We want to sell a pneumatic rehabilitation glove to people with a hand paralysed by a stroke, who train at home and have one good hand to put it on with. It plugs into the pump unit we already sell: one air line, up to 150 kPa to close the hand and -60 kPa to open it, 5 L/min. The pump's socket has an 8 mm bore and takes a spigot 12 mm long. Its spring clip catches 9 mm from the spigot's end and lets go at about 15 N. Start with the right hand, size L: hands 186 to 200 mm long and 80 to 100 mm broad, wrists up to 180 mm round.

It should curl the index, middle and ring fingers by at least 160 degrees in all, the little finger by 140 and the thumb by 90, then open the hand again, each way within 5 seconds. Every digit should carry 0.1 kg at its pad, and thumb and index have to meet in a pinch. A therapist must be able to leave out any finger by hand, because the pump can't tell them apart. Nothing hard on the skin or the palm side. Under 180 g with its hose, which should reach a pump a metre away. If someone trips over the hose, it should unplug and the hand should go soft. Reckon on two half-hour sessions a day for two years.

We'd have 20,000 a year made under contract, and I need it out of the factory at 18 dollars or less. The maker is a sewing shop with some plastics moulding next door. They have no blow moulding, and final assembly has to be plain handwork, with no heat and no special tools.

# The design

**What the hand asks of 150 kPa**

The worst load is 0.1 kg on the pad of a straight long finger, about 96 mm from the first bending line: 0.98 N x 96 mm = 0.094 N m. For thumb and little finger it is about 0.075 N m. I want that at 100 kPa, so that the rest of the pressure is left for stiff joints.

A finger's joints lie about 8 mm under the glove. In a 180 degree curl the skin over them grows by 8 x π = 25 mm. Whatever lies on the finger's back has to grow too.

At 5 seconds a stroke pair, two half hours a day for two years come to about 500,000 pairs.

**Pushing a finger shut from its back**

The palm must stay soft, so the actuators go on the backs of the digits. With one air line, each must both push and pull.

| Choice | Alternative | Why it loses |
|---|---|---|
| Bellows along each digit | Air cylinder | Needs a 72 mm stroke, so a rigid body at least that long across the joints of a 99 mm run |
| | Flat bladder | Suction only empties it; opening needs a second set and a second line |
| Crests 15.5 mm, roots 8 mm | Crests 12 mm, roots 6 mm | 64 mm² x 0.1 MPa x 13 mm = 0.083 N m, below the 0.094 needed |
| Stretch fabric under the bellows | Firm backing | Can't grow by 25 mm, so it holds the finger open |
| A stopcock in each branch | Five taps in one row | Wings of 28.5 mm need 143 mm to turn side by side, on a hand 80 to 100 mm broad |

**Bellows size and folds**

The mean diameter is 11.75 mm, which gives 108 mm². At 150 kPa that is 16 N before the folds take their share. I estimate that 13 N remains at full curl, and 8.3 N at 100 kPa. With the centre line 13 mm above the fabric:

| Digit | Needed | At 100 kPa | At 150 kPa |
|---|---|---|---|
| Long fingers | 0.094 N m | 0.11 | 0.17 |
| Thumb, little finger | 0.075 N m | 0.11 | 0.17 |

The centre line runs 23 mm above the joints, so it grows by 23 x π = 72 mm. Over 22 folds that is 3.3 mm each on average, from 1.9 mm shut to 5.2 mm, close to the 5 mm at which they are blown. Fifteen folds over the same length would have to open to 7.6 mm.

The maker can't blow-mould, so the bellows are bought. The cost aim limits them to two articles: 22 folds for the three long fingers, 19 for thumb and little finger. Spout and closed end are part of the moulding, so the bellows itself has no joint to leak.

**Cloth that grows with the knuckles**

The finger and thumb panels are 2 mm foam rubber faced with stretch jersey, firm way along the digits. The middle of the fabric grows by 9 x π = 28 mm. Between the tacks of a long finger lie 81 mm, so it stretches by 35%, which takes 0.2 N/mm x 30 mm = 6 N. The knit locks at 45%, so the bellows can't simply run out straight.

The fingertip sits in a jersey pocket, with a loop behind it in which the digit can slide. A digit's fabric is 30 mm wide: 16 mm of room, two 1 mm walls and two 6 mm seam allowances. The thumb's is 35 mm.

Cuff and palm strap close with hook tape, which one hand can work. The cuff is 234 mm long, and its patch catches in full on wrists up to 198 mm. It is 42 mm wide, and 20 mm of that lie past the back panel's edge, toward the elbow. The box's corner juts out 8.5 mm past that edge and the thumb's stopcock 15 mm, so a cuff that ended there would leave both over bare skin.

**Holding the bellows without glue or heat**

Each bellows has plain 6.5 mm necks between its groups of folds. Over each neck snaps an arch with a 5.2 mm throat, and its two hooked legs snap into a seat on the fabric. Two tacks hold each seat like a button, so only thread lies on the skin side.

The end seats have the hardest job. A push of 16 N, 13 mm up, tips the seat about its edge, 4 mm from the tacks' centre: 16 x 13 / 4 = 52 N, against about 80 N that I expect the tacks to bear. That sum leaves out wear: thread and cloth have still to be tested over 500,000 pulls.

**Letting a finger sit out**

The hose enters a wrist box of 55 x 32.5 x 14.5 mm, where a six-port distributor feeds five branches. Each branch has a bought stopcock, carried by its tubes and shut by a quarter turn. It is of a vented kind: a notch under the finger's port meets the slit in the shut plug, so the line is closed off and the finger's side opens to the room. A plain one would keep an inflated finger's air, even with the hose unplugged.

The tube is 4 x 6 mm polyurethane, which bends to R10; no bend here is under R13.5. Stretched over a 4.8 mm barb, it grips with about 1.1 MPa. Over the barb's 3.1 mm straight part, at a friction of 0.3, that holds 15 N, no more than the pump's clip. The barb's crest adds to it, and at the wrist so does the box, which squeezes the hose by 0.4 mm.

**Pieces and processes**

At 20,000 gloves a year, dies and moulds pay. The seat alone runs to 760,000.

| Piece | Material | Process and what it asks |
|---|---|---|
| Finger, thumb and back panels | Fabric: faced foam rubber; loop-faced for the back | One die stroke each, with no holes |
| Cuff, strap, hook patches, box pad | Fabric, hook tape | Die-cut |
| Pockets and loops | Stretch jersey | Shaped over a form, with a flat flange to sew |
| 28 clamps, 5 inlet collars | PP | Two-plate mould, drawn along the bellows' axis, no slides |
| 38 seats | PP | Windows in the floor let the core form the ledges |
| 5 tip caps | PP | One slide for the bellows' end bead |
| Distributor | PP | Parted through its six barbs, with side cores |
| Box base and cover | ABS | Parted in the plane of the tubes |
| Hose plug | Acetal | Core pin from each end; 7.8 mm spigot, O-ring |
| Bellows, stopcocks, tube, braid, screws, O-ring | TPE, PP, TPU and others | Bought |

**From flat panels to a working glove**

1. Cut the panels and join black to blue with a zigzag seam.
2. Tack on the seats while the panels lie flat.
3. Sew on pockets and loops, then edging, cuff and strap.
4. Lay each bellows on its seats and press collar, clamps and cap home by hand.
5. Join the tubes, stopcocks and distributor, each stopcock with its vented side toward the finger, close the box with four screws and stick on its pad.
6. Press the box onto the glove and push on the five inlet tubes.

For service the box peels off, opens with a screwdriver and its tubes pull off. The clamps' hooks are square and not meant to be released, so replacing a bellows will probably cost its clamps.

**Against the brief**

- **Curl:** to be tested. The groups allow 180 degrees on the long fingers, 160 on the little finger and 100 on the thumb. The little fingertip is the worst place: its share of a 140 degree curl asks 52% of the cloth between its tacks, past the 45% at which the knit locks, so the finger must slide in its pocket. If it can't, that tip needs about 13.2 mm between its tacks instead of 11.4.
- **Opening:** to be tested. Suction gives at most 0.06 MPa x 108 mm² = 6.5 N, which a cramped hand may resist.
- **5 seconds each way:** to be tested. Bellows and lines hold roughly 80 cm³. At 2.5 bar absolute that is 200 cm³ of free air, or 2.4 s at 5 L/min, but a pump slows under pressure.
- **0.1 kg a digit:** met by calculation as the hand closes, 0.17 N m at 150 kPa against 0.094 for the load. The rest is for the finger's own weight and stiff joints. As the hand opens, it is to be tested: suction gives at most 6.5 N x 23 mm = 0.15 N m if the finger's bones take the thrust, but only 6.5 N x 13 mm = 0.085 N m if the fabric does, too little for a long finger. If the test falls short, the bellows must be wider.
- **Pinch:** to be tested. The pads should meet at 85 degrees of thumb and 169 of index.
- **Leaving out a finger:** met, one stopcock each. The webs still draw a neighbour along a little, most when the little finger works alone. With a vented stopcock a left-out finger isn't held open either: its bellows springs back toward the 5 mm a fold at which it was blown, and nudges the finger toward a curl. How far is to be tested.
- **Nothing hard on skin or palm:** met on the palm and under the cloth, and at the wrist as the parts lie: past the back panel's edge the cuff reaches 20 mm, the box's corner 8.5 mm and the thumb's stopcock 15 mm. That stopcock hangs on its tubes and can be pushed aside; whether 20 - 15 = 5 mm to spare is enough is to be tested on wearers.
- **Size L hands, one-handed fitting:** to be tested on wearers.
- **Wrist 180 mm:** met at the wrist itself, 198 mm. Whether the cuff also closes round the thicker forearm behind it, where it runs on toward the elbow, is to be tested.
- **Mass under 180 g:** met by the model below, 162 g estimated with the hose. That leaves 18 g in case the vented stopcocks are heavier than drawn; they are still to be weighed.
- **Reach of a metre:** met, 1.2 m of hose.
- **Pump socket:** met. An 8 mm bore squeezes the 1.5 mm O-ring by 17%, and the detent sits 9 mm from the spigot's end.
- **Unplugs and goes soft:** to be tested. Open fingers vent through the hose, and a finger shut off while inflated vents through its own stopcock: the notch reaches 3.3 mm below the middle of the air way and the plug's slit, 1.2 mm wide, begins at 2.85 mm, which leaves 0.45 x 1.2 = 0.5 mm² open. The vented stopcocks may cost more than plain ones, and those on sale may take up more space than drawn. A pull test, with aged hose too, must also show that the clip lets go before the hose slips off its barb; if it doesn't, the barb's straight part must be longer than 3.1 mm.
- **Two years' use:** to be tested. I estimate almost 20 MPa in the collars' hooks, about what PP bears for a million strokes. That leaves nothing in hand, so the hooks need a thicker section before release.
- **18 dollars:** not costed. Two bellows articles, bought stopcocks, clamp moulds without slides and one-stroke panels serve it. Prices of the bought parts, moulding, sewing and assembly time have yet to be added up.
- **Plain handwork:** met as drawn. After the sewing, all parts snap, push or stick on, and four screws take a common screwdriver.

design.py (build123d, millimetres) builds the pieces and their assembly, and ends with product, the parts list, where each made piece names the folder of its shop programs. Part 1 of 2:

FILE: design.py
import math
from collections import defaultdict
from typing import NamedTuple

from build123d import *


# Fabric lies in cutting coordinates: u toward the little finger, v from the back panel's edge toward the tips, outer face at 0.
# It is foam rubber faced with stretch jersey. Along the digits it gives 35% at 0.2 N a mm of width, and its knit locks at 45%; across them 0.6 N a mm doubles its length
FABRIC = 2
JERSEY, LOOP_WIDTH, SLIT = 1, 12, 1.5  # stretch pockets and loops on the palm side; a slit parts them under the last finger joint
ALLOWANCE = 6  # their flange lies flat on the strip for this width, from the stitch line to the edge, which is overcast with the edging
FLANGE_BEND, FORM_PLATE = 1, 4  # at the flange; under the form that shapes them
ROOT_BEND_DEPTH, BEND_DEPTH = 3, 5  # of the lines under the fabric about which a digit bends, over the hand and beyond it
HOOK_TAPE, PATCH_LENGTH, PATCH_WIDTH = 1.5, 23, 14
THREAD, STITCH, ZIGZAG = 0.4, 3, 3  # black and blue are butted and zigzagged: the seam bears about 2 N a mm, and a digit's push asks 0.8 where it crosses it
BRAID_WIDE, BRAID_THIN, BRAID_LOBE, BRAID_LAP = 5.6, 4.4, 6.5, 2  # its middle lies that far inside the fabric's edge
WRIST_WIDTH, WRIST_DEPTH, WRIST_RADIUS, CUFF_WIDTH = 62, 44, 18, 42
CUFF_BACK = 20  # of its width, past the back panel toward the elbow: under the box's corner, which juts out 8.5, and the thumb's stopcock, 15
CUFF_SPARE = 30  # of the inner end: the hook patch catches in full on wrists up to 198 round
CUFF_LAP, SEAM = 12, 85  # v of the back panel's two ends
TONGUE_HALF = 12  # the back panel runs on over the cuff, under the wrist box
ROOT_WIDTH = 16  # of the fabric under an actuator on the back of the hand
STRIP_HALF = 15  # on a digit: a zipper foot sews the pocket on 2 clear of the seats; the strip lies flat here, and its edges don't droop
WEB_ROWS, WEB_DIP = (1, 2.25, 3), 0.45  # spans past the knuckle at which a web's lengths begin and end; its hollow, as a share of its width
STRAP_AT, STRAP_TILT, STRAP_LEAN = (-35.5, 55.5), 10, 19  # its round end, and how it lies on the thumb's root
STRAP_WIDTH, STRAP_REACH, STRAP_RADIUS, STRAP_SKEW = 20, 30, 10, 2.5
PADDLE_WIDTH, PADDLE_LENGTH, PATCH_AT = 21, 14, (1, 17)
STRAP_SCALLOP = ((-10, 35), (-4, 39), (4.5, 63), (4.5, 72), (-10, 86))  # in the web its edge gives way to the thumb
STRAP_SWELL = ((10, 46), (16, 63), (16, 72), (10, 86))  # and the other edge makes up part of its width
STRAP_TURN, STRAP_LENGTH = 160, 124  # over the thumb's web to the palm flap, which closes the loop round the hand

# Actuators
BELLOWS_HEIGHT = 13  # centre line above the fabric
LONG_PITCH, LONG_TIP, SHORT_PITCH, SHORT_TIP = 13.9, 15.7, 12.7, 14  # from clamp to clamp as sucked short, evenly along the long and the short bellows; on a hand some groups close further
CREST_D, ROOT_D, BELLOWS_WALL, FOLD_GAP = 15.5, 8, 0.3, 0.1
NECK_D, NECK_WALL = 6.5, 0.8  # the plain necks under the clamps
BEAD_D, BEAD_LENGTH = 9, 2  # behind the inlet collar and inside the tip cap, where it takes the pull of suction
RING_D, RING_BORE, WEB, WALL, DRAFT, CORNER = 15, 11.4, 1.4, 1.3, 1, 0.3
CLAMP = 8  # length of every clamp, seat and neck
THROAT, WAIST_WIDTH = 5.2, 9.6  # between and over a clamp's legs: the soft neck snaps up through them
SEAT_WIDTH, SEAT_HEIGHT, SEAT_FLOOR, LEDGE, LEDGE_WIDTH = 14, 4.6, 1.6, 1.3, 0.9  # the foot that is sewn on
SEW_HOLE, SEW_PITCH = 1.3, (4.4, 2.6)  # two tacks of 12 stitches, tex 40, go through its floor like a button's
PRONG_WIDTH, PRONG_LENGTH, PRONG_PLAY = 5.2, 2.8, 0.1  # a leg's end, which goes into the seat
HOOK, HOOK_LAND, HOOK_LEAD, HOOK_ROOM = 0.5, 0.2, 0.7, 0.2  # it catches square under the ledge, with that room to spring out; about 15 N presses it home
CAP_WIDTH, CAP_END, CAP_RIM = 17, 1.5, 0.5
CAP_ROOM = 2.4  # for the bead
CAP_RIB, CAP_RIB_ANGLES = 0.9, (55, 110, 165)  # between the hood and the small clamp, from the open side
STROKE_TIME, AIR_BAR = 2, 1.5  # seconds and bar, on a pump of 5 L/min
RATED_TORQUE, PEAK_TORQUE = 0.11, 0.17  # N m that the folds leave for the wearer's digit at full curl, at 100 and at 150 kPa
PINCH = {"Thumb": 0.85, "Index": 0.94}  # shares of their curl at which the two pads meet

# Air line: 4 x 6 soft polyurethane tube, stretched by a fifth over each barb, which it grips with 1.1 MPa; such tube bends to R10, and no bend here is under R13.5
TUBE_D, TUBE_BORE, SWELL_D, SWELL_RUN = 6, 4, 7, 1
BARB_D, BARB_CREST, BARB_TIP, BARB_LENGTH, BARB_CONE, AIR_BORE = 4.8, 5.4, 3.9, 6.5, 3, 2.5
BARREL_D, BARREL_TOP, BARREL_BOTTOM, PORT_FACE = 9.8, 5.5, -7, 5
SEAT_TOP_D, SEAT_LOW_D, SEAT_LOW, SEAT_GRIP, RECESS_D = 6.8, 6.5, -4, 0.02, 7.7
CATCH, STEM_BORE, STEM_SLIT = 0.3, 4.6, 1.2
VENT_WIDTH, VENT_DEPTH, VENT_FOOT = 3.6, 0.5, -3.3  # a notch in the seat under the finger's port: it meets the plug's slit as the air way shuts, and vents the finger through the hollow foot
COCK_TURN = 90  # from open to shut; the plug turns all round
COCK_NECK_D, HUB_D, HUB_BORE, HUB_TOP = 8.8, 10, 5.6, 12
WING_SPAN, WING_WIDTH, WING_THICK, WING_BLEND = 28.5, 4.7, 3.3, 2
BOX_AT, BOX_TURN = (12, 11.5), -10
BOX_LENGTH, BOX_WIDTH, BOX_RADIUS, BOX_WALL, RIB = 55, 32.5, 5, 1.8, 1.1
BASE_HEIGHT, COVER_HEIGHT = 6, 8.5
RIM_WIDTH, RIM_HEIGHT, RIM_RADIUS = 3, 0.8, 1.5
SCREW_PITCH, SCREW_D, SCREW_LENGTH, PILOT_D = (41, 18), 2.2, 9.5, 1.7
BOSS_D, BOSS_SINK, WELL_D, WELL_FLOOR, POST_D = 4.8, 2, 4.8, 2, 7.6
PAD_AT, PAD_LENGTH, PAD_WIDTH = (-6, 2), 24, 22  # self-adhesive hook tape under the box catches in the loop fabric
PORT_PITCH, GALLERY_D, GALLERY_HALF, STUB, GALLERY_AT = 15.5, 6, 11, 4.5, -2  # the distributor
SEAT_PLAY, TUBE_GRIP = 0.3, 0.4  # round the distributor; by which the box's wall squeezes a tube, as its strain relief
WINDOW_AT, WINDOW_WIDTH, WINDOW_HEIGHT = 0.2, 9.5, 7.6  # in the box's ends, where the tubes pass in the course of their bend
HOSE_LENGTH, HOSE_BEND, HOSE_TAIL, COIL_RADIUS, COIL_PITCH = 1200, 24, 30, 52, 6.4  # it lies coiled
SPUD_D, SPUD_LENGTH, GROOVE_AT, GROOVE_WIDTH = 7.8, 12, 4, 2  # for the pump unit's 8 mm socket, which squeezes the O-ring by 17%
DETENT_AT, DETENT_WIDTH, DETENT_DEPTH = 9, 1, 0.7  # for that socket's spring clip; a pull on the grip frees it and vents the glove
GRIP_D, GRIP_LENGTH, GRIP_FLANGE, ORING_BORE, ORING_CORD = 12, 9, 2, 5.5, 1.5


class Fold(NamedTuple):
    """A soft bend of the fabric toward the hand. It starts on a line through `at`; the flap lies `toward` that bearing."""
    at: tuple
    toward: float
    angle: float
    radius: float
    span: tuple = (-200, 200)
    then: tuple = ()

    @property
    def line(self):
        return Pos(*self.at) * Rot(0, 0, self.toward)

    @property
    def allowance(self):
        return math.radians(self.angle) * (self.radius + FABRIC / 2)

    def turned(self, share=1.0):
        """Takes what lies flat at that share of the bend to its worn place."""
        depth = self.radius + FABRIC
        return self.line * Pos(0, 0, -depth) * Rot(0, share * self.angle, 0) * Pos(-share * self.allowance, 0, depth) * self.line.inverse()


class Span(NamedTuple):
    """From the middle of one clamp to the middle of the next: a group of folds over a length of fabric."""
    name: str
    pitch: float
    folds: int = 3
    turn: float = 0  # clockwise
    lift: float = 0  # by which suction has bent it backward where it leaves a clamp
    edges: tuple = (-ROOT_WIDTH / 2, ROOT_WIDTH / 2)  # of the fabric, from the bellows' line
    taper: tuple = (0, 0)  # by which they start further in
    beyond: float = 0  # at a tip: fabric past the middle of the cap's seat


class Stall(NamedTuple):
    """The room for a digit in a pocket or loop, about 5% less in girth than a size L digit"""
    name: str
    depth: float
    span: Span  # under which it is sewn

    @property
    def width(self):
        return self.span.edges[1] - self.span.edges[0] - 2 * (ALLOWANCE + JERSEY)

    @property
    def run(self):
        """From a pocket's mouth to the middle of its round end."""
        return self.span.pitch + self.span.beyond - self.width / 2 - JERSEY - ALLOWANCE - SLIT


class Digit(NamedTuple):
    name: str
    facet: Location  # the plane of the glove's back on which it stands
    inlet: tuple  # u, v of its collar
    heading: float  # clockwise from the line of the forearm
    root: tuple  # spans over the back of the hand and the knuckle
    free: tuple  # spans over the digit itself
    bends: tuple  # degrees of its curl that each span takes on a hand: least over the rigid back of the hand
    pocket: Stall
    loop: Stall
    roll: float = 0  # by which the strip sits rolled outward from the plane in which the wearer's finger bends

    @property
    def spans(self):
        return self.root + self.free


def lifted(lift, *spans):
    return tuple(span._replace(lift=lift) for span in spans)


KNUCKLE = Span("Knuckle", LONG_PITCH, turn=3)
KNUCKLE_BACK = KNUCKLE._replace(turn=-KNUCKLE.turn)  # the same, end for end
FINGER_SPAN = Span("Finger", LONG_PITCH, edges=(-STRIP_HALF, STRIP_HALF))
FINGER_BASE = FINGER_SPAN._replace(name="Finger base", taper=(3, 3))
INDEX_BASE = FINGER_SPAN._replace(name="Index base", taper=(4, 0))
FINGER_TIP = FINGER_SPAN._replace(name="Finger tip", pitch=LONG_TIP, folds=4, beyond=19)
RING_TIP = FINGER_TIP._replace(name="Ring tip", beyond=11.5)
THUMB_ROOT = Span("Thumb root", SHORT_PITCH, turn=-8)
THUMB_SPAN = Span("Thumb", SHORT_PITCH, turn=-3, edges=(-STRIP_HALF, 20))
THUMB_TIP = THUMB_SPAN._replace(name="Thumb tip", pitch=SHORT_TIP, folds=4, turn=0, lift=2, beyond=23)
LITTLE_ROOT = Span("Little root", SHORT_PITCH, turn=8)
LITTLE_SPAN = FINGER_SPAN._replace(name="Little", pitch=SHORT_PITCH, turn=3)
LITTLE_TIP = LITTLE_SPAN._replace(name="Little tip", pitch=SHORT_TIP, folds=4, turn=0, lift=2, beyond=19)

FINGER_POCKET, RING_POCKET = Stall("Finger pocket", 13.5, FINGER_TIP), Stall("Ring pocket", 13, RING_TIP)
LITTLE_POCKET, THUMB_POCKET = Stall("Little pocket", 10.5, LITTLE_TIP), Stall("Thumb pocket", 14.5, THUMB_TIP)
FINGER_LOOP, LITTLE_LOOP, THUMB_LOOP = Stall("Finger loop", 16, FINGER_SPAN), Stall("Little loop", 13, LITTLE_SPAN), Stall("Thumb loop", 16, THUMB_SPAN)

THUMB_FOLD = Fold((-18.5, 17), 196, 30, 10)
LITTLE_FOLD = Fold((17.2, 16), -17, 28, 2.5)
SIDE_FOLD = Fold((32.5, 25), -13, 66, 8, (-5, 39))
PALM_FOLD = Fold((57, 19.5), -13, 90, 10, (-5, 39))  # round the edge of the hand
PALM_FLAP, FLAP_END = 104, 22  # from the start of the side fold across the palm, and its width where the strap is sewn on

# Two bellows are bought: the long one has 22 folds and the short one 19. Both repeat one module, three folds and a neck, in TPE of 60 MPa, blown straight at 5 a fold.
# No tape stays a digit's length. Over the wearer's joints, 8 under it, the fabric of a long finger stretches by 28 at full curl: 35% between the tacks, which takes 6 N.
# The panel itself carries the push, 13 N, from the collar's seat to the cap's, and has no hole in it; each seat's two tacks bear about 80 N.
# Full curl opens a fold to 5.2 (5.6 at most, 8% strain), where it pushes with 8.3 N at 100 kPa and 13 N at 150 kPa, 13 over the fabric; -60 kPa shuts it, with 5 N to spare.
# Least of the curl lies behind the webs. From tack to tack the grasp stretches them by 10% at most, the pinch by 45%, and the little finger alone by 75%.
THUMB = Digit("Thumb", THUMB_FOLD.turned(), (-40.3, 37.7), -22, (THUMB_ROOT,) * 3, (THUMB_SPAN,) * 2 + (THUMB_TIP,),
              (10, 14, 16, 18, 18, 24), THUMB_POCKET, THUMB_LOOP)
INDEX = Digit("Index", Location(), (-26.9, 83), 1.7, (KNUCKLE,) * 2 + (KNUCKLE_BACK,) * 2, lifted(2, INDEX_BASE, FINGER_SPAN, FINGER_TIP),
              (5, 16, 26, 31, 31, 31, 40), FINGER_POCKET, FINGER_LOOP)
MIDDLE = Digit("Middle", Location(), (1, 96), 8.7, (KNUCKLE,) * 3, lifted(4, FINGER_BASE, FINGER_SPAN, FINGER_SPAN, FINGER_TIP),
               (14, 22, 26, 27, 27, 27, 37), FINGER_POCKET, FINGER_LOOP)
RING = Digit("Ring", Location(), (25.2, 89.5), 17.5, (KNUCKLE,) * 3, lifted(2, FINGER_BASE, FINGER_SPAN, FINGER_SPAN, RING_TIP),
             MIDDLE.bends, RING_POCKET, FINGER_LOOP)
LITTLE = Digit("Little", LITTLE_FOLD.turned(), (45.3, 68.5), 10.5, (LITTLE_ROOT,) * 4, (LITTLE_SPAN, LITTLE_TIP),
               (6, 18, 28, 32, 33, 43), LITTLE_POCKET, LITTLE_LOOP, roll=20)
DIGITS = (THUMB, INDEX, MIDDLE, RING, LITTLE)
WEBS = {"Index": (INDEX, MIDDLE), "Middle": (MIDDLE, RING), "Ring": (RING, LITTLE)}

# Stopcocks ride on their tubes: u, v, height; heading; rise; roll about the tube
COCKS = {"Thumb": ((-38.5, -0.5, 6.5), -2, -2, -54), "Index": ((-24.3, 42.6, 10.7), -6, 3.5, 36), "Middle": ((2, 59, 11), -13, 7, 26),
         "Ring": ((22, 55, 11), -7, 7, 32), "Little": ((47, 33, 6), 1, -2, 95)}
THUMB_BIGHT = (-20.5, -29, 6)  # of its tube, over the forearm
THUMB_HOLLOW = ((-29, CUFF_LAP), (-29.5, 18), (-38, 30.5))  # from the wrist to the thumb's root


# ---- Where things lie. A station is the middle of a seat's sole: X across the digit, Y along it, Z out of the fabric.

def spot(frame, x=0.0, y=0.0, z=0.0):
    return (frame * Pos(x, y, z)).position


def plan(frame, x=0.0, y=0.0):
    point = spot(frame, x, y)
    return point.X, point.Y


def ends(span):
    """A span's two stations, seen from the middle of its fabric; a tip's fabric runs on flat under the cap."""
    return (Pos(0, -span.pitch / 2) * Rot(-span.lift, 0, 0) * Rot(0, 0, span.turn / 2),
            Pos(0, span.pitch / 2) * Rot(0 if span.beyond else span.lift, 0, 0) * Rot(0, 0, -span.turn / 2))


def stations(digit):
    """From the inlet collar to the tip cap, on the digit's facet."""
    chain = [Pos(*digit.inlet) * Rot(0, 0, -digit.heading)]
    for near, far in map(ends, digit.spans):
        chain.append(chain[-1] * near.inverse() * far)
    return chain


def middles(digit):
    return [station * ends(span)[0].inverse() for station, span in zip(stations(digit), digit.spans)]


def tip_centre(span):
    left, right = span.edges
    return ends(span)[1] * Pos((left + right) / 2, span.beyond - (right - left) / 2)


def bent(zone, fold, thickness):
    """What lies within a fold's bend; the zone is given from the fold's line, and has straight edges."""
    parts, cuts = [], sorted({round(corner.X, 4): corner.X for corner in zone.vertices()}.values())
    for x0, x1 in zip(cuts, cuts[1:]):
        for face in (zone & Pos((x0 + x1) / 2, 0) * Face.make_rect(x1 - x0, 600)).faces():
            sides = [[pick(c.Y for c in face.vertices() if abs(c.X - x) < 1e-4) for pick in (min, max)] for x in (x0, x1)]
            slices = []
            for share in (k / 8 for k in range(9)):
                x, (y0, y1) = x0 + share * (x1 - x0), (a + (b - a) * share for a, b in zip(*sides))
                slices.append(fold.turned(x / fold.allowance) * fold.line * Wire.make_polygon([(x, y0, 0), (x, y1, 0), (x, y1, -thickness), (x, y0, -thickness)]))
            if math.dist(*sides) < 1e-4:
                parts.append(Solid.revolve(Face(slices[0]), fold.angle * (x1 - x0) / fold.allowance, Axis.Y.located(fold.line * Pos(0, 0, -fold.radius - thickness))))
            else:
                parts.append(Solid.make_loft(slices))
    return parts


def folded(pattern, folds=(), thickness=FABRIC):
    """A cut piece as it is worn."""
    parts = []
    for fold in folds:
        low, high = fold.span
        band = lambda start, width: fold.line * Pos(start + width / 2, (low + high) / 2) * Face.make_rect(width, high - low)
        parts += bent(fold.line.inverse() * (pattern & band(0, fold.allowance)), fold, thickness)
        parts += [fold.turned() * part for part in folded(pattern & band(fold.allowance, 300), fold.then)]
        pattern -= band(0, 300)
    return [Solid.extrude(face, (0, 0, -thickness)) for face in pattern.faces()] + parts


def cut_piece(pattern, folds=(), thickness=FABRIC):
    parts = folded(pattern, folds, thickness)
    with BuildPart() as piece:
        for part in parts:
            add(part)
    return piece.part


# ---- Fabric

BOX = Pos(*BOX_AT, HOOK_TAPE + BASE_HEIGHT) * Rot(0, 0, BOX_TURN)
BACK_FOLDS = (THUMB_FOLD, LITTLE_FOLD._replace(then=(SIDE_FOLD._replace(then=(PALM_FOLD,)),)))
LEFT, RIGHT = 0, 1


def root_edge(digit, side):
    """Along one side of the fabric under a digit's root."""
    return [plan(station, (side - 0.5) * ROOT_WIDTH) for station in stations(digit)[:len(digit.root) + 1]]


def parted(edge):
    """An edge that crosses the seam between black and blue, as its two parts."""
    k = next(k for k, (_, v) in enumerate(edge) if v > SEAM)
    (u0, v0), (u1, v1) = edge[k - 1:k + 1]
    crossing = (u0 + (u1 - u0) * (SEAM - v0) / (v1 - v0), SEAM)
    return [*edge[:k], crossing], [crossing, *edge[k:]]


def back_pattern():
    thumb, index, little = (stations(digit) for digit in (THUMB, INDEX, LITTLE))
    side, heel, flap_top, half = SIDE_FOLD.line, -CLAMP / 2 - 1.5, SIDE_FOLD.span[1] - 0.5, ROOT_WIDTH / 2
    with BuildSketch() as pattern:
        Polygon(*THUMB_HOLLOW[::-1], (-TONGUE_HALF, CUFF_LAP), (-TONGUE_HALF, 0), (TONGUE_HALF, 0), (TONGUE_HALF, CUFF_LAP), (27, CUFF_LAP),
                plan(side), plan(side, PALM_FLAP), plan(side, PALM_FLAP, FLAP_END), plan(side, 0, flap_top), plan(side, 0, flap_top + 1),
                plan(little[0], half, heel), plan(little[0], half), *parted(root_edge(LITTLE, LEFT))[0], *parted(root_edge(INDEX, RIGHT))[0][::-1], plan(index[0], -half),
                plan(thumb[len(THUMB.root)], THUMB_SPAN.edges[RIGHT]), *root_edge(THUMB, RIGHT)[::-1], plan(thumb[0], -half), plan(thumb[0], -half, heel), align=None)
    return pattern.sketch


def span_edge(span, side, inset=0.0):
    """The two ends of a span's edge, or of a line so far inside it."""
    inward = 1 - 2 * side
    return [plan(end, span.edges[side] + inward * (inset + taper)) for end, taper in zip(ends(span), (span.taper[side], 0))]


def shoulder(digit, side, inset=0.0):
    """Where a finger's own edge begins."""
    return plan(middles(digit)[len(digit.root)], *span_edge(digit.free[0], side, inset)[0])


def knuckle(digit):
    """The station from which a finger's web is counted; the index and little fingers have one span behind it."""
    return len(digit.root) - WEB_ROWS[-1]


def web_side(digit, side, start, end):
    """The part of a finger's root edge between so many spans past its knuckle."""
    edge, start, end = root_edge(digit, side), knuckle(digit) + start, knuckle(digit) + end
    at = lambda k: tuple(a + (b - a) * (k % 1) for a, b in zip(edge[math.floor(k)], edge[math.ceil(k)]))
    return [at(k) for k in sorted({start, *range(math.ceil(start), math.ceil(end)), end})]


def web_hollow(name, inset=0.0):
    """A web's free edge, from the finger on its left to that on its right, or a line so far inside it."""
    start, end = (shoulder(digit, side, inset) for digit, side in zip(WEBS[name], (RIGHT, LEFT)))
    return SagittaArc(start, end, -WEB_DIP * math.dist(start, end), mode=Mode.PRIVATE).edge()


# Finger panel, thumb panel and back panel are each cut whole, with one stroke of one die; their outlines are the three patterns under "whole panels".
# A digit's fabric and its webs are drawn in lengths, each between the two links that it follows; where two lengths meet, the whole panel has no seam
def strip_pattern(span):
    left, right = span_edge(span, LEFT), span_edge(span, RIGHT)
    with BuildSketch() as pattern:
        if span.beyond:
            make_face([*tip_edge(span).edges(), Edge.make_line(left[0], right[0])])
        else:
            Polygon(*right, *left[::-1], align=None)
    return pattern.sketch


def knuckle_pattern():
    """From the black panel's seam to the knuckles."""
    rise, index = WEB_ROWS[0], parted(web_side(INDEX, RIGHT, -1, WEB_ROWS[0]))[1]
    notches = [corner for digit in (RING, MIDDLE) for corner in (*web_side(digit, RIGHT, 0, rise)[::-1], *web_side(digit, LEFT, 0, rise))]
    with BuildSketch() as pattern:
        Polygon(*parted(web_side(LITTLE, LEFT, -1, rise))[1], *notches, *index[::-1], align=None)
    return pattern.sketch


def gusset_pattern(name):
    """Between two fingers, over their knuckles."""
    left, right = WEBS[name]
    with BuildSketch() as pattern:
        Polygon(*web_side(right, LEFT, *WEB_ROWS[:2]), *web_side(left, RIGHT, *WEB_ROWS[:2])[::-1], align=None)
    return pattern.sketch


def web_pattern(name):
    """From there to the hollow between them."""
    (left, right), hollow = WEBS[name], web_hollow(name)
    with BuildSketch() as pattern:
        with BuildLine():
            Polyline(hollow @ 0, *web_side(left, RIGHT, *WEB_ROWS[1:])[::-1], *web_side(right, LEFT, *WEB_ROWS[1:]), hollow @ 1)
            add(hollow)
        make_face()
    return pattern.sketch


def tip_edge(span, inset=0.0):
    """Round a tip, from left to right."""
    centre, radius = tip_centre(span), (span.edges[RIGHT] - span.edges[LEFT]) / 2 - inset
    with BuildLine() as edge:
        Line(span_edge(span, LEFT, inset)[0], plan(centre, -radius))
        ThreePointArc(plan(centre, -radius), plan(centre, 0, radius), plan(centre, radius))
        Line(plan(centre, radius), span_edge(span, RIGHT, inset)[0])
    return edge.wire()


# Whole panels

def laid_flat(digit):
    """A digit's lengths of fabric where they lie in the cut panel."""
    flat = digit._replace(free=lifted(0, *digit.free))
    return [middle * strip_pattern(span) for middle, span in zip(middles(flat), flat.spans)]


def whole(*lengths):
    with BuildSketch() as pattern:
        for length in lengths:
            add(length)
    return pattern.sketch


def finger_panel_pattern():
    webs = [part(name) for name in WEBS for part in (gusset_pattern, web_pattern)]
    return whole(knuckle_pattern(), *webs, *laid_flat(INDEX), *laid_flat(MIDDLE), *laid_flat(RING), *laid_flat(LITTLE)[1:])


def thumb_panel_pattern():
    return whole(*laid_flat(THUMB)[len(THUMB.root):])


def back_panel_pattern():
    return whole(back_pattern(), *laid_flat(THUMB)[:len(THUMB.root)], laid_flat(LITTLE)[0])


CUFF_FLAT = WRIST_WIDTH - 2 * WRIST_RADIUS
CUFF_ARC = math.pi / 2 * (WRIST_RADIUS - FABRIC / 2)
CUFF_SIDES = (WRIST_DEPTH - 2 * WRIST_RADIUS, WRIST_DEPTH - 2 * WRIST_RADIUS + FABRIC + HOOK_TAPE)  # the tab closes outside
CUFF_ENDS = tuple(1.5 * CUFF_FLAT + 2 * CUFF_ARC + side for side in CUFF_SIDES)
SPARE_FOLD = Fold((-CUFF_ENDS[LEFT], 0), 180, 90, WRIST_RADIUS - 2 * FABRIC - HOOK_TAPE)
CUFF_FOLDS = tuple(Fold((way * CUFF_FLAT / 2, 0), 90 - 90 * way, 90, WRIST_RADIUS - FABRIC,
                        then=(Fold((way * (CUFF_FLAT / 2 + CUFF_ARC + side), 0), 90 - 90 * way, 90, WRIST_RADIUS - FABRIC, then=spare),))
                   for way, side, spare in zip((-1, 1), CUFF_SIDES, ((SPARE_FOLD,), ())))


def cuff_pattern():
    left, right = CUFF_ENDS[LEFT] + CUFF_SPARE, CUFF_ENDS[RIGHT]
    with BuildSketch() as pattern:
        with Locations((-left, -CUFF_BACK)):
            Rectangle(left + right, CUFF_WIDTH, align=Align.MIN)
        fillet(pattern.vertices().group_by(Axis.X)[-1], 8)
    return pattern.sketch


STRAP_PLACE = THUMB_FOLD._replace(angle=STRAP_TILT).turned() * Pos(*STRAP_AT, HOOK_TAPE + FABRIC) * Rot(0, 0, STRAP_LEAN)
STRAP_PATCH = Pos(*PATCH_AT) * Rot(0, 0, 90)


def strap_folds():
    """Over the web, then a slight bend that lays the strap's end inside the palm flap."""
    over = Fold((0, STRAP_REACH), 90 + STRAP_SKEW, STRAP_TURN, STRAP_RADIUS)
    flap = LITTLE_FOLD.turned() * SIDE_FOLD.turned() * PALM_FOLD.turned() * Pos(0, 0, -FABRIC)
    inward = (STRAP_PLACE * over.turned()).inverse() * flap  # the flap's inner face, seen from the palm leg
    normal = Plane(inward).z_dir
    angle, toward = math.acos(normal.Z), math.atan2(normal.Y, normal.X)
    run = normal.dot(inward.position) / math.sin(angle) - (STRAP_RADIUS + FABRIC) * math.tan(angle / 2)
    last = Fold((run * math.cos(toward), run * math.sin(toward)), math.degrees(toward), math.degrees(angle), STRAP_RADIUS)
    return (over._replace(then=(last,)),)


def strap_pattern():
    with BuildSketch() as pattern:
        half, wide = STRAP_WIDTH / 2, PADDLE_WIDTH - STRAP_WIDTH / 2
        Polygon((-half, 0), (wide, 0), (wide, PADDLE_LENGTH), (half, PADDLE_LENGTH + 7), *STRAP_SWELL, (half, STRAP_LENGTH), (-half, STRAP_LENGTH), *STRAP_SCALLOP[::-1], align=None)
        fillet(pattern.vertices().group_by(Axis.Y)[0], half)
    return pattern.sketch


def patch_pattern(length=PATCH_LENGTH, width=PATCH_WIDTH):
    with BuildSketch() as pattern:
        RectangleRounded(length, width, 5.5)
    return pattern.sketch


def make_back_panel(): return cut_piece(back_pattern(), BACK_FOLDS)
def make_knuckle_panel(): return cut_piece(knuckle_pattern(), (LITTLE_FOLD,))
def make_index_gusset(): return cut_piece(gusset_pattern("Index"))
def make_middle_gusset(): return cut_piece(gusset_pattern("Middle"))
def make_ring_gusset(): return cut_piece(gusset_pattern("Ring"), (LITTLE_FOLD,))
def make_index_web(): return cut_piece(web_pattern("Index"))
def make_middle_web(): return cut_piece(web_pattern("Middle"))
def make_ring_web(): return cut_piece(web_pattern("Ring"), (LITTLE_FOLD,))
def make_cuff(): return cut_piece(cuff_pattern(), CUFF_FOLDS)
def make_palm_strap(): return cut_piece(strap_pattern(), strap_folds())
def make_hook_patch(): return cut_piece(patch_pattern(), thickness=HOOK_TAPE)
def make_box_pad(): return cut_piece(patch_pattern(PAD_LENGTH, PAD_WIDTH), thickness=HOOK_TAPE)
def make_knuckle_strip(): return cut_piece(strip_pattern(KNUCKLE))
def make_thumb_root_strip(): return cut_piece(strip_pattern(THUMB_ROOT))
def make_little_root_strip(): return cut_piece(strip_pattern(LITTLE_ROOT))
def make_index_base_strip(): return cut_piece(strip_pattern(INDEX_BASE))
def make_finger_base_strip(): return cut_piece(strip_pattern(FINGER_BASE))
def make_finger_strip(): return cut_piece(strip_pattern(FINGER_SPAN))
def make_thumb_strip(): return cut_piece(strip_pattern(THUMB_SPAN))
def make_little_strip(): return cut_piece(strip_pattern(LITTLE_SPAN))
def make_finger_tip(): return cut_piece(strip_pattern(FINGER_TIP))
def make_ring_tip(): return cut_piece(strip_pattern(RING_TIP))
def make_thumb_tip(): return cut_piece(strip_pattern(THUMB_TIP))
def make_little_tip(): return cut_piece(strip_pattern(LITTLE_TIP))


def tongue(radius, run):
    """Round toward +Y."""
    with BuildSketch() as outline:
        with BuildLine():
            Polyline((-radius, 0), (-radius, -run), (radius, -run), (radius, 0))
            ThreePointArc((radius, 0), (0, radius), (-radius, 0))
        make_face()
    return outline.sketch


def stall_form(stall, run, grow=0.0):
    """Half a digit on a plate at z = 0, or all that lies under a skin of that thickness on it."""
    radius, height = stall.width / 2 + grow, stall.depth + grow
    digit, plate = tongue(radius, run), tongue(stall.width / 2 + JERSEY + ALLOWANCE, run)
    with BuildPart() as form:
        extrude(Pos(0, 0, grow) * plate, grow + FORM_PLATE, dir=(0, 0, -1))
        extrude(digit, height, dir=(0, 0, 1))
        sides = lambda z: form.edges().filter_by(lambda edge: abs(edge.center().Z - z) < 0.001 and edge.center().Y > 0.001 - run
                                                 and Vector(edge.center().X, max(edge.center().Y, 0)).length < radius + 0.001)
        fillet(sides(height), radius - 1)
        if grow < FLANGE_BEND:
            fillet(sides(grow), FLANGE_BEND - grow)
    return form.part


def pocket(stall, run):
    """Its flange has the outline of the strip, lies flat under it and is sewn on with the edging."""
    outside, inside = stall_form(stall, run, JERSEY), stall_form(stall, run)
    with BuildPart() as piece:
        add(outside)
        add(inside, mode=Mode.SUBTRACT)
    return piece.part


def loop(stall):
    """A pocket's open end alone: it carries the pocket on over the middle phalanx, and is bar-tacked at both ends of each seam."""
    section = pocket(stall, LOOP_WIDTH).faces().sort_by(Axis.Y)[0]
    with BuildPart() as piece:
        extrude(Pos(0, LOOP_WIDTH / 2) * section, LOOP_WIDTH, dir=(0, 1, 0))
    return piece.part


def make_finger_pocket(): return pocket(FINGER_POCKET, FINGER_POCKET.run)
def make_ring_pocket(): return pocket(RING_POCKET, RING_POCKET.run)
def make_little_pocket(): return pocket(LITTLE_POCKET, LITTLE_POCKET.run)
def make_thumb_pocket(): return pocket(THUMB_POCKET, THUMB_POCKET.run)
def make_finger_loop(): return loop(FINGER_LOOP)
def make_little_loop(): return loop(LITTLE_LOOP)
def make_thumb_loop(): return loop(THUMB_LOOP)


# The edging is a twisted elastic braid, sewn on with a stretch stitch in one run round the fingers and one round the thumb; it is drawn in the fabric's lengths
def braid(path, *fabric):
    """Lapped over the fabric's edge, and pressed flat underneath."""
    lobes = max(1, round(path.length / BRAID_LOBE))
    shares = [k / (6 * lobes) for k in range(6 * lobes + 1)]
    planes = [Plane(path @ s, x_dir=(path % s).cross(Vector(0, 0, 1)), z_dir=path % s).location * Rot(0, 0, 180 * lobes * s + 15) for s in shares]
    with BuildPart() as piece:
        add(Solid.make_loft([plane * Wire([Edge.make_ellipse(BRAID_WIDE / 2, BRAID_THIN / 2)]) for plane in planes]))
        for face in fabric:
            extrude(face, BRAID_WIDE, dir=(0, 0, -1), mode=Mode.SUBTRACT)
        split(bisect_by=Plane.XY.offset(-FABRIC))
    return piece.part


def side_braid(span, side):
    along = Edge.make_line(*span_edge(span, side, BRAID_LAP))
    frame = Plane(along @ 0.5, x_dir=along % 0, z_dir=(0, 0, 1))
    return braid(along, frame * Pos(0, (2 * side - 1) * (BRAID_WIDE - BRAID_LAP)) * Face.make_rect(2 * along.length, 2 * BRAID_WIDE))


def tip_braid(span):
    """Pressed flat where the tip cap and its seat stand on it."""
    cap = ends(span)[1] * Pos(0, -CLAMP / 2) * Box(CAP_WIDTH, CAP_LENGTH, 2 * BRAID_WIDE, align=(Align.CENTER, Align.MIN, Align.CENTER))
    return braid(tip_edge(span, BRAID_LAP), strip_pattern(span).face()) - cap


def web_braid(name):
    """Round a web's hollow; it stops a little short of the ring finger's braid, where the web falls away."""
    hollow, path = web_hollow(name), web_hollow(name, BRAID_LAP).trim(0.1 if name == RING.name else 0.01, 0.98)
    return braid(path, Pos(hollow.arc_center) * (Circle(hollow.radius + 2 * BRAID_WIDE) - Circle(hollow.radius)).face())


def make_seam_thread():
    start, end = parted(root_edge(INDEX, RIGHT))[1][0][0] + 0.5, parted(root_edge(LITTLE, LEFT))[1][0][0] - 1.5
    points = [(start + k * STITCH / 2, (-1) ** k * ZIGZAG / 2) for k in range(int((end - start) / (STITCH / 2)))]
    with BuildPart() as piece:
        with BuildSketch():
            Polygon(*[(u, v - THREAD) for u, v in points], *[(u, v + THREAD) for u, v in points[::-1]], align=None)
        extrude(amount=THREAD / 2, both=True)
    return piece.part


def make_patch_thread():
    outline = patch_pattern()
    with BuildPart() as piece:
        with BuildSketch():
            add(outline)
            offset(amount=-1.5 * THREAD, mode=Mode.SUBTRACT)
        extrude(amount=THREAD / 2, both=True)
    return piece.part


# ---- Actuators. Each piece stands on the bellows' axis Z, with its foot toward -Y.

UPRIGHT = Plane((0, 0, BELLOWS_HEIGHT), x_dir=(-1, 0, 0), z_dir=(0, 1, 0)).location
SEAT_TOP = SEAT_HEIGHT - BELLOWS_HEIGHT
CAP_FLOOR = PRONG_WIDTH / 2
CAP_PLATE = CAP_FLOOR + CAP_ROOM
CAP_LENGTH = CLAMP / 2 + CAP_PLATE + CAP_END


def turned(points):
    """A solid of revolution about Z from (radius, z) corners."""
    with BuildPart() as part:
        with BuildSketch(Plane.XZ):
            Polygon(*points, align=None)
        revolve(axis=Axis.Z)
    return part.part


def circles_at(builder, z):
    """The whole circles among a part's edges at that height."""
    return builder.edges().filter_by(GeomType.CIRCLE).filter_by(lambda edge: edge.is_closed and abs(edge.arc_center.Z - z) < 0.001)


def folds(count, length, inset=0.0):
    """All that lies within a group of folds' outer skin, or within its wall's inner face."""
    fold = length / count
    crest, root = 0.39 * fold, 0.08 * fold
    out, inner, r, c = CREST_D / 2 - crest, ROOT_D / 2 + root, root + inset, crest - inset
    with BuildPart() as skin:
        with BuildSketch(Plane.XZ):
            with BuildLine():
                Polyline((inner, length / 2 - r), (0, length / 2 - r), (0, r - length / 2), (inner, r - length / 2))
                for k in range(count):
                    z = k * fold - length / 2
                    mid = z + fold / 2
                    if k:
                        ThreePointArc((inner, z - r), (inner - r, z), (inner, z + r))
                    Line((inner, z + r), (out, mid - c))
                    ThreePointArc((out, mid - c), (out + c, mid), (out, mid + c))
                    Line((out, mid + c), (inner, z + fold - r))
            make_face()
        revolve(axis=Axis.Z)
    return skin.part


def closed_end():
    neck, bore, top = NECK_D / 2, NECK_D / 2 - NECK_WALL, CAP_FLOOR + BEAD_LENGTH
    return turned([(bore, 0), (neck, 0), (neck, CAP_FLOOR), (BEAD_D / 2, CAP_FLOOR), (BEAD_D / 2, top - 0.6), (BEAD_D / 2 - 0.6, top), (0, top), (0, top - NECK_WALL), (bore, top - NECK_WALL)])


# A digit's bellows is one airtight moulding from its spout to its closed end, with no joint in it; it is drawn module by module so that it bends
def bellows(span):
    """A group of folds and half of the neck at each side of it, bent as it lies in that span."""
    bend = math.hypot(span.turn, 2 * span.lift)
    near, far = (UPRIGHT.inverse() * station * UPRIGHT for station in ends(span))
    low, high = spot(near, z=CLAMP / 2), spot(far, z=-CLAMP / 2)
    length = (high - low).length - 2 * FOLD_GAP - CREST_D / 2 * math.radians(bend)
    group = Plane((low + high) / 2, x_dir=(high - low).cross(Vector(1, 0, 0)), z_dir=high - low).location
    reach = ((high - low).length - length + length / span.folds) / 2  # to the middle of the first fold
    necks = lambda d, past: [Solid.make_cylinder(d / 2, CLAMP / 2 + reach + past, Plane(spot(end, z=-way * past), z_dir=way * Plane(end).z_dir))
                             for end, way in ((near, 1), (far, -1))]
    outside, inside = group * folds(span.folds, length), group * folds(span.folds, length, BELLOWS_WALL)
    end = far * closed_end()
    with BuildPart() as piece:
        add([outside, *necks(NECK_D, 0)])
        for room in (inside, *necks(NECK_D - 2 * NECK_WALL, 1)):
            add(room, mode=Mode.SUBTRACT)
        if span.beyond:
            add(end)
    return piece.part


def barb():
    """For 4 mm tube, from its shoulder at z = 0."""
    cone = BARB_LENGTH - BARB_CONE
    return turned([(0, 0), (BARB_D / 2, 0), (BARB_D / 2, cone - 0.4), (BARB_CREST / 2, cone), (BARB_TIP / 2, BARB_LENGTH), (0, BARB_LENGTH)])


def air_way(length):
    """A bore that opens slightly toward z = length."""
    return turned([(0, 0), (AIR_BORE / 2, 0), (AIR_BORE / 2 + length * math.tan(math.radians(0.5)), length), (0, length)])


COLLAR_BACK = -CLAMP / 2
COLLAR_PORT = Pos(0, 0, COLLAR_BACK - BEAD_LENGTH) * Rot(180, 0, 0)


def make_bellows_spout():
    neck, bore, shoulder = NECK_D / 2, NECK_D / 2 - NECK_WALL, COLLAR_BACK - BEAD_LENGTH
    body = turned([(bore, 0), (neck, 0), (neck, COLLAR_BACK), (BEAD_D / 2, COLLAR_BACK), (BEAD_D / 2, shoulder + 0.6), (BEAD_D / 2 - 0.6, shoulder),
                   (AIR_BORE / 2, shoulder), (bore, COLLAR_BACK)])
    tail = COLLAR_PORT * (barb() - air_way(BARB_LENGTH))
    with BuildPart() as piece:
        add([body, tail])
    return piece.part


def keyhole():
    """The bed of the bellows' neck, and the way up to it between the legs."""
    with BuildSketch() as hole:
        Circle(NECK_D / 2)
        side = [(THROAT / 2, 0), (THROAT / 2, -NECK_D), (NECK_D / 2, SEAT_TOP - PRONG_LENGTH), (NECK_D / 2, -BELLOWS_HEIGHT)]
        Polygon(*side[::-1], *[(-x, y) for x, y in side], align=None)
    return hole.sketch


def legs_outline(diameter):
    """An arch on two legs, which end in hooks that face outward."""
    half, catch = WAIST_WIDTH / 2, SEAT_TOP - LEDGE - HOOK_ROOM
    barb = half + PRONG_PLAY + HOOK
    side = [(barb - HOOK_LEAD, SEAT_TOP - PRONG_LENGTH), (barb, catch - HOOK_LAND), (barb, catch), (half, catch), (half, 0)]
    hole = keyhole()
    with BuildSketch() as outline:
        Polygon(*side, *[(-x, y) for x, y in side[::-1]], align=None)
        Circle(diameter / 2)
        add(hole, mode=Mode.SUBTRACT)
    return outline.sketch


def half_clamp():
    """From z = 0 up to its face. The legs step in to prongs, and stand on the seat's rim with that step."""
    outline = legs_outline(RING_D)
    with BuildPart() as part:
        extrude(outline, CLAMP / 2, dir=(0, 0, 1), taper=DRAFT)
        with Locations((0, SEAT_TOP, PRONG_WIDTH / 2)):
            Box(RING_D, SEAT_HEIGHT, CLAMP, align=(Align.CENTER, Align.MAX, Align.MIN), mode=Mode.SUBTRACT)
    return part.part


def recess(floor):
    """Into a ring's face, down to the web that holds the bellows' neck."""
    with BuildPart() as room:
        with BuildSketch(Plane.XY.offset(CLAMP / 2)):
            Circle(RING_BORE / 2)
        extrude(amount=floor - CLAMP / 2, taper=DRAFT)
    return room.part


def clamp(*recesses):
    front = half_clamp()
    with BuildPart() as piece:
        add(front)
        mirror(about=Plane.XY)
        add(list(recesses), mode=Mode.SUBTRACT)
    return piece.part


def collar_recess(): return recess(COLLAR_BACK + WEB)
def make_inlet_collar(): return clamp(collar_recess())
def make_finger_clamp(): return clamp(recess(WEB / 2), Rot(180, 0, 0) * recess(WEB / 2))


def arch(width, height=BELLOWS_HEIGHT):
    with BuildSketch() as outline:
        Circle(width / 2)
        Rectangle(width, height, align=(Align.CENTER, Align.MAX))
    return outline.sketch


HOOD = CAP_WIDTH - 0.6
HOOD_BORE = HOOD - 2 * WALL - 0.4


def bead_room():
    """A slot from the cap's sole up past the bellows' bead, which narrows toward its top; it parts the legs from the end plate."""
    vault = arch(HOOD_BORE)
    with BuildPart() as room:
        with BuildSketch(Plane((0, -BELLOWS_HEIGHT, CAP_FLOOR + CAP_ROOM / 2), x_dir=(1, 0, 0), z_dir=(0, 1, 0))):
            Rectangle(HOOD_BORE - 0.2, CAP_ROOM)
        extrude(amount=BELLOWS_HEIGHT + HOOD_BORE / 2, taper=0.6)
        extrude(vault, CAP_LENGTH, dir=(0, 0, 1), mode=Mode.INTERSECT)
    return room.part


def make_tip_cap():
    """A hood, open on the thumb's side, and its end plate. Inside, a ribbed web carries a small clamp, whose legs spring free of the hood."""
    plate, outside, inside = arch(CAP_WIDTH), arch(HOOD, -SEAT_TOP), arch(HOOD_BORE)
    legs, room, lap = legs_outline(WAIST_WIDTH), bead_room(), CAP_FLOOR + 0.3
    with BuildPart() as piece:
        extrude(Pos(0, 0, CAP_PLATE) * plate, CAP_END, dir=(0, 0, 1))
        fillet(piece.edges().group_by(Axis.Z)[-1], 0.5)
        extrude(Pos(0, 0, CAP_PLATE) * outside, CAP_PLATE + CLAMP / 2, dir=(0, 0, -1), taper=DRAFT)
        extrude(Pos(0, 0, -CLAMP / 2) * inside, CLAMP / 2 + lap, dir=(0, 0, 1), taper=DRAFT, mode=Mode.SUBTRACT)
        with BuildSketch(Plane.XY.offset(CAP_FLOOR - WEB)):
            Circle(HOOD_BORE / 2 + WALL / 2)
            Rectangle(CAP_WIDTH, CAP_WIDTH, align=(Align.CENTER, Align.MAX), mode=Mode.SUBTRACT)
            Circle(WAIST_WIDTH / 2 - WALL / 2, mode=Mode.SUBTRACT)
        extrude(amount=lap - CAP_FLOOR + WEB)
        with BuildSketch(Plane.XY.offset(CAP_FLOOR - WEB)), Locations(*[Rot(0, 0, angle) * Pos((WAIST_WIDTH + HOOD_BORE) / 4, 0) for angle in CAP_RIB_ANGLES]):
            Rectangle((HOOD_BORE - WAIST_WIDTH) / 2 + WALL, CAP_RIB)
        extrude(amount=WEB + CORNER - PRONG_WIDTH, taper=DRAFT / 2)
        with BuildSketch(Plane.XY.offset(CAP_PLATE - CAP_RIM)):
            Polygon((0, 0), (0, -CAP_WIDTH), (CAP_WIDTH, -CAP_WIDTH), (CAP_WIDTH, CAP_WIDTH), align=None)
        extrude(amount=-CAP_LENGTH, taper=-DRAFT, mode=Mode.SUBTRACT)
        extrude(Pos(0, 0, lap) * legs, lap + PRONG_WIDTH / 2, dir=(0, 0, -1), taper=DRAFT / 2)
        add(room, mode=Mode.SUBTRACT)
    return piece.part


def latch_windows():
    """Up through the seat's floor to the underside of its two ledges."""
    with BuildPart() as windows:
        with BuildSketch(), GridLocations(WAIST_WIDTH + 2 * PRONG_PLAY + LEDGE_WIDTH, 0, 2, 1):
            Rectangle(LEDGE_WIDTH, PRONG_WIDTH + 2 * PRONG_PLAY)
        extrude(amount=SEAT_HEIGHT - LEDGE)
    return windows.part


def make_clamp_seat():
    """On its sole at z = 0: a tray that is sewn on from outside, so that only thread lies on the skin side."""
    windows = latch_windows()
    with BuildPart() as piece:
        with BuildSketch():
            RectangleRounded(SEAT_WIDTH, CLAMP, 0.8)
        extrude(amount=SEAT_HEIGHT, taper=DRAFT)
        fillet(piece.edges().group_by(Axis.Z)[-1], CORNER)
        with BuildSketch(Plane.XY.offset(SEAT_FLOOR)):
            Rectangle(WAIST_WIDTH + 2 * PRONG_PLAY, PRONG_WIDTH + 2 * PRONG_PLAY)
        extrude(amount=SEAT_HEIGHT - SEAT_FLOOR, mode=Mode.SUBTRACT)
        chamfer(piece.faces().sort_by(Axis.Z)[-1].inner_wires().edges(), CORNER)
        add(windows, mode=Mode.SUBTRACT)
        with GridLocations(*SEW_PITCH, 2, 2):
            Hole(SEW_HOLE / 2)
    return piece.part


# ---- Stopcock, a bought vented valve with a greased plug: plug along Z, air along Y, the finger's side toward +Y

COCK_PORTS = [Plane((0, way * PORT_FACE, 0), z_dir=(0, way, 0)).location for way in (1, -1)]


def cock_seat():
    return turned([(0, SEAT_LOW), (SEAT_LOW_D / 2, SEAT_LOW), (SEAT_TOP_D / 2, BARREL_TOP - 0.4), (SEAT_TOP_D / 2 + 0.4, BARREL_TOP), (0, BARREL_TOP)])


def cock_ways():
    return [Plane((0, 0, 0), z_dir=(0, way, 0)).location * air_way(PORT_FACE + BARB_LENGTH) for way in (1, -1)]


def make_stopcock_body():
    radius, lean = BARREL_D / 2, math.tan(math.radians(DRAFT))
    barrel = turned([(RECESS_D / 2, BARREL_BOTTOM), (radius + lean * BARREL_BOTTOM, BARREL_BOTTOM), (radius, 0), (radius - lean * BARREL_TOP, BARREL_TOP),
                     (0, BARREL_TOP), (0, SEAT_LOW), (RECESS_D / 2 - 0.1, SEAT_LOW)])
    barbs, hollows = [port * barb() for port in COCK_PORTS], [cock_seat(), *cock_ways()]
    with BuildPart() as piece:
        add(barrel)
        Cylinder(TUBE_D / 2, 2 * PORT_FACE, rotation=(90, 0, 0))
        add(barbs)
        add(hollows, mode=Mode.SUBTRACT)
        with Locations((0, 0, VENT_FOOT)):
            Box(VENT_WIDTH, SEAT_LOW_D / 2 + VENT_DEPTH, -VENT_FOOT, align=(Align.CENTER, Align.MIN, Align.MIN), mode=Mode.SUBTRACT)
    return piece.part


def plug_hollows():
    """The hub's dimple from above, and the slit hollow under the air way that lets the catch spring in."""
    land = AIR_BORE / 2 + WALL
    dimple = turned([(0, land), (STEM_BORE / 2 - 0.3, land), (STEM_BORE / 2 - 0.2, BARREL_TOP), (HUB_BORE / 2 - 0.1, BARREL_TOP + 1.5), (HUB_BORE / 2, HUB_TOP), (0, HUB_TOP)])
    with BuildPart() as foot:
        with Locations((0, 0, BARREL_BOTTOM)):
            Cone(STEM_BORE / 2 + 0.1, STEM_BORE / 2, -land - BARREL_BOTTOM, align=(Align.CENTER, Align.CENTER, Align.MIN))
            Box(BARREL_D, STEM_SLIT, -land - BARREL_BOTTOM - 0.3, align=(Align.CENTER, Align.CENTER, Align.MIN))
    return dimple, foot.part

def make_stopcock_plug():
    low, top, under = (SEAT_LOW_D + SEAT_GRIP) / 2, (SEAT_TOP_D + SEAT_GRIP) / 2, HUB_TOP - WING_THICK
    stem = turned([(0, BARREL_BOTTOM + 0.3), (low - 0.3, BARREL_BOTTOM + 0.3), (low + CATCH, SEAT_LOW - 0.6), (low + CATCH, SEAT_LOW - 0.1), (low, SEAT_LOW - 0.1), (low, SEAT_LOW),
                   (top, BARREL_TOP - 0.4), (top, BARREL_TOP + 0.1), (COCK_NECK_D / 2, BARREL_TOP + 0.1), (COCK_NECK_D / 2, under - 1), (HUB_D / 2 - 0.3, under + 0.6), (0, under + 0.6)])
    hollows = plug_hollows()
    with BuildPart() as piece:
        with BuildSketch(Plane.XY.offset(under)) as handle:
            RectangleRounded(WING_WIDTH, WING_SPAN, 1.6)
            Circle(HUB_D / 2)
            fillet(handle.vertices().filter_by(lambda corner: abs(corner.Y) < HUB_D / 2 and abs(corner.X) < WING_WIDTH), WING_BLEND)
        extrude(amount=WING_THICK)
        fillet(piece.edges().filter_by(Plane.XY), 0.7)
        add(stem)
        add(list(hollows), mode=Mode.SUBTRACT)
        Cylinder(AIR_BORE / 2, BARREL_D, rotation=(90, 0, 0), mode=Mode.SUBTRACT)
    return piece.part


# ---- Wrist box: z = 0 is the joint between base and cover, and the plane of the tubes

GALLERY = Pos(0, GALLERY_AT)
PORTS = {name: Plane((x, y, 0), z_dir=way).location for name, x, y, way in (
    ("Index", -GALLERY_HALF, 0, (-1, 0, 0)), ("Little", GALLERY_HALF, 0, (1, 0, 0)),
    ("Middle", -PORT_PITCH / 2, STUB, (0, 1, 0)), ("Ring", PORT_PITCH / 2, STUB, (0, 1, 0)),
    ("Thumb", -PORT_PITCH / 2, -STUB, (0, -1, 0)), ("Hose", PORT_PITCH / 2, -STUB, (0, -1, 0)))}
SCREW_SEAT = -BOSS_SINK - WELL_FLOOR


def port_root(name):
    """From the distributor's middle lines to that port's shoulder."""
    return GALLERY_HALF if name in ("Index", "Little") else STUB


def port_lead(name):
    """How far the tube runs straight from that port's shoulder: out of the box, unless it bends through a window."""
    return 0 if name in ("Index", "Little") else BOX_WIDTH / 2 - abs(spot(GALLERY * PORTS[name]).Y)


def distributor_ways():
    return {name: port * Pos(0, 0, -port_root(name)) * air_way(port_root(name) + BARB_LENGTH) for name, port in PORTS.items()}


def make_distributor():
    barbs, ways = [port * barb() for port in PORTS.values()], list(distributor_ways().values())
    with BuildPart() as piece:
        Cylinder(GALLERY_D / 2, 2 * GALLERY_HALF, rotation=(0, 90, 0))
        with GridLocations(PORT_PITCH, 0, 2, 1):
            Cylinder(GALLERY_D / 2 - 0.2, 2 * STUB, rotation=(90, 0, 0))
        add(barbs)
        for way in ways:
            add(way, mode=Mode.SUBTRACT)
    return piece.part


def box_form(height, inset=0.0, edge=RIM_RADIUS):
    with BuildPart() as form:
        with BuildSketch():
            RectangleRounded(BOX_LENGTH - 2 * inset, BOX_WIDTH - 2 * inset, BOX_RADIUS - inset)
        extrude(amount=height, taper=1.5)
        fillet(form.edges().group_by(Axis.Z)[-1 if height > 0 else 0], edge)
    return form.part


def tube_ways():
    """Openings for the six tubes, and the seat of the distributor."""
    with BuildPart() as ways:
        with BuildSketch(Plane.YZ), Locations((WINDOW_AT, 0)):
            SlotOverall(WINDOW_WIDTH, WINDOW_HEIGHT)
        extrude(amount=BOX_LENGTH, both=True)
        Box(BOX_LENGTH - 4 * BOX_WALL, BOX_WIDTH, BOX_WIDTH, mode=Mode.SUBTRACT)
        with Locations(GALLERY):
            Cylinder((GALLERY_D + SEAT_PLAY) / 2, PORT_PITCH / 2, rotation=(0, 90, 0))
        with GridLocations(PORT_PITCH, 0, 2, 1):
            Cylinder((TUBE_D - TUBE_GRIP) / 2, 2 * BOX_WIDTH, rotation=(90, 0, 0))
    return ways.part


def saddle(floor):
    """A rib between the distributor's branches, from the floor to the joint."""
    with BuildPart() as rib:
        with BuildSketch(Plane.XY.offset(floor)), Locations(GALLERY):
            Rectangle(RIB, 2 * STUB + 3)
        extrude(amount=-floor, taper=0.5)
    return rib.part


def cover_outside():
    form = box_form(COVER_HEIGHT)
    with BuildPart() as part:
        add(form)
        with BuildSketch(Plane.XY.offset(COVER_HEIGHT)):
            RectangleRounded(BOX_LENGTH - 2 * RIM_WIDTH + 1, BOX_WIDTH - 2 * RIM_WIDTH + 1, BOX_RADIUS - 1.5)
        extrude(amount=-RIM_HEIGHT, taper=50, mode=Mode.SUBTRACT)
    return part.part


def make_box_cover():
    roof = COVER_HEIGHT - RIM_HEIGHT - BOX_WALL
    outside, room, rib, ways = cover_outside(), box_form(roof, BOX_WALL, 0.8), saddle(roof), tube_ways()
    with BuildPart() as piece:
        add(outside)
        add(room, mode=Mode.SUBTRACT)
        add(rib)
        with Locations((0, 0, -BOSS_SINK)), GridLocations(*SCREW_PITCH, 2, 2):
            Cone(BOSS_D / 2 - 0.1, BOSS_D / 2, roof + BOSS_SINK, align=(Align.CENTER, Align.CENTER, Align.MIN))
            Cone(PILOT_D / 2 + 0.05, PILOT_D / 2 - 0.05, SCREW_SEAT + SCREW_LENGTH + BOSS_SINK + 0.7, align=(Align.CENTER, Align.CENTER, Align.MIN), mode=Mode.SUBTRACT)
        fillet(circles_at(piece, roof), CORNER)
        add(ways, mode=Mode.SUBTRACT)
    return piece.part


def base_outside():
    form = box_form(-BASE_HEIGHT)
    with BuildPart() as part:
        add(form)
        with Locations((0, 0, -BASE_HEIGHT)), GridLocations(*SCREW_PITCH, 2, 2):
            Cone(WELL_D / 2 + 0.1, WELL_D / 2, BASE_HEIGHT + SCREW_SEAT, align=(Align.CENTER, Align.CENTER, Align.MIN), mode=Mode.SUBTRACT)
    return part.part


def make_box_base():
    floor = BOX_WALL - BASE_HEIGHT
    outside, room, rib, ways = base_outside(), box_form(floor, BOX_WALL, 0.8), saddle(floor), tube_ways()
    with BuildPart() as piece:
        add(room)
        with Locations((0, 0, floor)), GridLocations(*SCREW_PITCH, 2, 2):
            Cone(POST_D / 2 + 0.1, POST_D / 2, -floor, align=(Align.CENTER, Align.CENTER, Align.MIN), mode=Mode.SUBTRACT)
        add(outside - piece.part, mode=Mode.REPLACE)
        add(rib)
        fillet(circles_at(piece, floor), CORNER)
        with GridLocations(*SCREW_PITCH, 2, 2):
            Cone(BOSS_D / 2, BOSS_D / 2 + 0.15, BOSS_SINK, align=(Align.CENTER, Align.CENTER, Align.MAX), mode=Mode.SUBTRACT)
            Hole(SCREW_D / 2 + 0.1)
        add(ways, mode=Mode.SUBTRACT)
    return piece.part


def make_box_screw():
    tip = -SCREW_LENGTH
    screw = turned([(0, tip), (0.2, tip), (SCREW_D / 2, tip + 1.7), (SCREW_D / 2, 0), (2.1, 0), (2.1, 1), (1.4, 1.8), (0, 1.8)])
    with BuildPart() as piece:
        add(screw)
        with Locations((0, 0, 1.8)):
            Box(2.2, 0.5, 2, mode=Mode.SUBTRACT)
            Box(0.5, 2.2, 2, mode=Mode.SUBTRACT)
    return piece.part


# ---- Hose plug and tubes

PLUG_END = GRIP_LENGTH + SPUD_LENGTH
GROOVE = PLUG_END - GROOVE_AT


def plug_ways():
    return Rot(180, 0, 0) * air_way(BARB_LENGTH), air_way(PLUG_END)


def make_hose_plug():
    grip, spud, root = GRIP_D / 2, SPUD_D / 2, ORING_BORE / 2
    low, high = GROOVE - GROOVE_WIDTH / 2, GROOVE + GROOVE_WIDTH / 2
    near, far = PLUG_END - DETENT_AT - DETENT_WIDTH / 2, PLUG_END - DETENT_AT + DETENT_WIDTH / 2
    detent = [(spud, near - DETENT_DEPTH), (spud - DETENT_DEPTH, near), (spud - DETENT_DEPTH, far), (spud, far + DETENT_DEPTH)]
    body = turned([(0, 0), (grip - 1.5, 0), (grip - 1.5, GRIP_FLANGE), (spud, GRIP_FLANGE + 1), (spud, GRIP_LENGTH - GRIP_FLANGE - 1), (grip, GRIP_LENGTH - GRIP_FLANGE + 0.5),
                   (grip, GRIP_LENGTH), (spud, GRIP_LENGTH), *detent, (spud, low), (root, low), (root, high), (spud, high), (spud, PLUG_END - 1), (spud - 0.7, PLUG_END), (0, PLUG_END)])
    tail, ways = Rot(180, 0, 0) * barb(), list(plug_ways())
    with BuildPart() as piece:
        add([body, tail])
        add(ways, mode=Mode.SUBTRACT)
    return piece.part


def make_o_ring():
    with BuildPart() as piece:
        Torus((ORING_BORE + ORING_CORD) / 2, ORING_CORD / 2)
    return piece.part


def easy_bend(start, way, end, end_way):
    """The even curve that a springy tube takes between two ends."""
    chord = end - start
    handle = chord.length / 3 / math.cos(math.radians(chord.get_angle(way) + chord.get_angle(end_way)) / 4) ** 2
    return Edge.make_bezier(start, start + way * handle, end - end_way * handle, end)


def tube_line(first, second, lead=0.0, via=()):
    """Between the straight runs over two barbs; via: a point that it passes, and its way there."""
    swell = BARB_LENGTH + SWELL_RUN
    start, end = Plane(first).offset(swell), Plane(second).offset(max(swell, lead))
    marks = [(start.origin, start.z_dir), *via, (end.origin, -end.z_dir)]
    return Wire([easy_bend(*a, *b) for a, b in zip(marks, marks[1:])])


def tube(first, second, lead=0.0, via=()):
    """A length of tube between two barbs, swollen over both; it runs straight for `lead` from the second."""
    swell = BARB_LENGTH + SWELL_RUN
    sleeves = [port * turned([(BARB_D / 2, 0), (SWELL_D / 2, 0), (SWELL_D / 2, BARB_LENGTH - 1), (TUBE_D / 2, swell), *[(TUBE_D / 2, run)] * (run > swell),
                              (TUBE_BORE / 2, run), (BARB_D / 2, BARB_LENGTH)]) for port, run in ((first, swell), (second, max(swell, lead)))]
    line = tube_line(first, second, lead, via)
    with BuildPart() as piece:
        with BuildSketch(Plane(first).offset(swell)):
            Circle(TUBE_D / 2)
            Circle(TUBE_BORE / 2, mode=Mode.SUBTRACT)
        sweep(path=line)
        add(sleeves)
    return piece.part


def box_port(name):
    return BOX * GALLERY * PORTS[name]
